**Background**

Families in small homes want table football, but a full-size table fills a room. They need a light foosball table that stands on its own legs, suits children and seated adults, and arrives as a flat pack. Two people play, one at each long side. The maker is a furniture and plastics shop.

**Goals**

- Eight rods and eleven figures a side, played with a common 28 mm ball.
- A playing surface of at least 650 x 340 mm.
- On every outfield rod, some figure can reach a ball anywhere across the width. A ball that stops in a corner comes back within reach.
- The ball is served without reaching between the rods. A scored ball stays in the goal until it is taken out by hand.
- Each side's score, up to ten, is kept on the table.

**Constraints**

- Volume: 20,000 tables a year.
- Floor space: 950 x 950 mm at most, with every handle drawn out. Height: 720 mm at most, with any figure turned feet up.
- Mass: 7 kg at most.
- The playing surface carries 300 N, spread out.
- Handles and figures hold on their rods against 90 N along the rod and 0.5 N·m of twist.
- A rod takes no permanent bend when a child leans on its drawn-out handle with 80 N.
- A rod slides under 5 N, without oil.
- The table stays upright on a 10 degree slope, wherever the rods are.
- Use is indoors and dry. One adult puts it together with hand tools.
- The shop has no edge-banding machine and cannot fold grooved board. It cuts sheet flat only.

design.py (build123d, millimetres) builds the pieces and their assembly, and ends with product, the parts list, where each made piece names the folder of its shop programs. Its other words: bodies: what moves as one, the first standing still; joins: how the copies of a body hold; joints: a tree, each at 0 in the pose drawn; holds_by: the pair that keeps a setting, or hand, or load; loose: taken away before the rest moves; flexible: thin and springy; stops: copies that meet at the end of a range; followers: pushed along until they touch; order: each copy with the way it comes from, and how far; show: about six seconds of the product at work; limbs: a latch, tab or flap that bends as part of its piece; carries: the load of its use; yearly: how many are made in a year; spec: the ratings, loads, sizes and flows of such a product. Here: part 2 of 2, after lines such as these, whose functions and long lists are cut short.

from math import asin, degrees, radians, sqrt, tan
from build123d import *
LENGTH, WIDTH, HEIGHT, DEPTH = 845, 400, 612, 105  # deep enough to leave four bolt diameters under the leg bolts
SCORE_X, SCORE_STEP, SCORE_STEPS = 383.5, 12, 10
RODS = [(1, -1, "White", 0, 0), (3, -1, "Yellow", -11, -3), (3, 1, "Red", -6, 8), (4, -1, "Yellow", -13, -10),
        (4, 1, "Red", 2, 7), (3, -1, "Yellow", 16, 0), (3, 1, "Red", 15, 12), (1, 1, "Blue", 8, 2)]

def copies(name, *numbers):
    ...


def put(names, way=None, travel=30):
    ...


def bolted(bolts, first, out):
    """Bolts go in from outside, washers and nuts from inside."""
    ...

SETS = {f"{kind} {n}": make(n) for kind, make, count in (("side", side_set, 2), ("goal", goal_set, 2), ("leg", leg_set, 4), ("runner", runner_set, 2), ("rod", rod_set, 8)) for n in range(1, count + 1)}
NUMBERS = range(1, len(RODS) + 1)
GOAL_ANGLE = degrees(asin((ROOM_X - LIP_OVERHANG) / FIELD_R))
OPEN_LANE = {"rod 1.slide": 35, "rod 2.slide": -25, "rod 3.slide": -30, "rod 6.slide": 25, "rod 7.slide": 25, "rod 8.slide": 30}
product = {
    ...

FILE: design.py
    "order": [
        *({"group": name, "steps": steps} for name, (_, steps) in SETS.items()),
        put(["@side 2"]),
        put(["@goal 1"], (0, -1, 0)), put(["@goal 2"], (0, -1, 0)), put(["Support bar-1"], (0, -1, 0)), put(copies("Cross dowel", 1, 2), (0, 0, -1)),
        put([*copies("Goal screw", 5, 6, 7, 8), "Bar screw-2"], (0, 1, 0), 50),
        put(["Field-1"], (0, -1, 0), WIDTH),
        *(put([f"@rod {n}"], (0, -1, 0), 200) for n in NUMBERS),
        put(["@side 1"], (0, -1, 0), 200),
        put([*copies("Goal screw", 1, 2, 3, 4), "Bar screw-1"], (0, -1, 0), 50),
        *(put([f"Handle-{n}" for n in NUMBERS if RODS[n - 1][1] == side], (0, side, 0), 90) for side in (-1, 1)),
        *(put([f"@leg {n}"], (0, 0, -1), 40) for n in (1, 2, 3, 4)),
        *bolted(copies("Leg bolt", 1, 2, 3, 4), 1, (0, -1, 0)), *bolted(copies("Leg bolt", 5, 6, 7, 8), 5, (0, 1, 0)),
        put(["Brace-1"], (-1, 0, 0), 70), *bolted(copies("Brace bolt", 1, 2, 3, 4), 9, (1, 0, 0)),
        put(["Brace-2"], (1, 0, 0), 70), *bolted(copies("Brace bolt", 5, 6, 7, 8), 13, (-1, 0, 0)),
        put(["@runner 1"], (1, 0, 0), 40), *bolted(copies("Runner bolt", 1, 2), 17, (1, 0, 0)),
        put(["@runner 2"], (-1, 0, 0), 40), *bolted(copies("Runner bolt", 3, 4), 19, (-1, 0, 0)),
        put(["Ball-1"], (0, 0, 1), 100),
    ],
    "show": [
        {"move": {"rod 1.slide": -40, "rod 2.slide": 45, "rod 3.slide": 40, "rod 4.slide": 45, "rod 5.slide": -45, "rod 6.slide": -50, "rod 7.slide": -55, "rod 8.slide": -50}, "seconds": 1},
        {"move": {**OPEN_LANE, "rod 4.slide": -25, "rod 5.slide": 0, "rod 4.turn": 60}, "seconds": 1},
        {"move": {"rod 4.turn": -28}, "seconds": 0.3, "steady": True},
        {"move": {"rod 4.turn": -70, "ball.turn": GOAL_ANGLE}, "seconds": 1, "steady": True},
        {"move": {"rod 4.turn": 0, "score 2": SCORE_STEP}, "seconds": 0.8},
        {"move": {"rod 2.turn": -360, "rod 6.turn": -360}, "seconds": 1.5},
    ],
    "carries": [{"on": ["Field-1"], "newtons": 300}],
    "spec": {"size": [LENGTH, None, None], "loads": [{"joint": "rod 4.slide", "newtons": 90}, {"joint": "rod 4.turn", "newton_metres": 0.5}]},
}
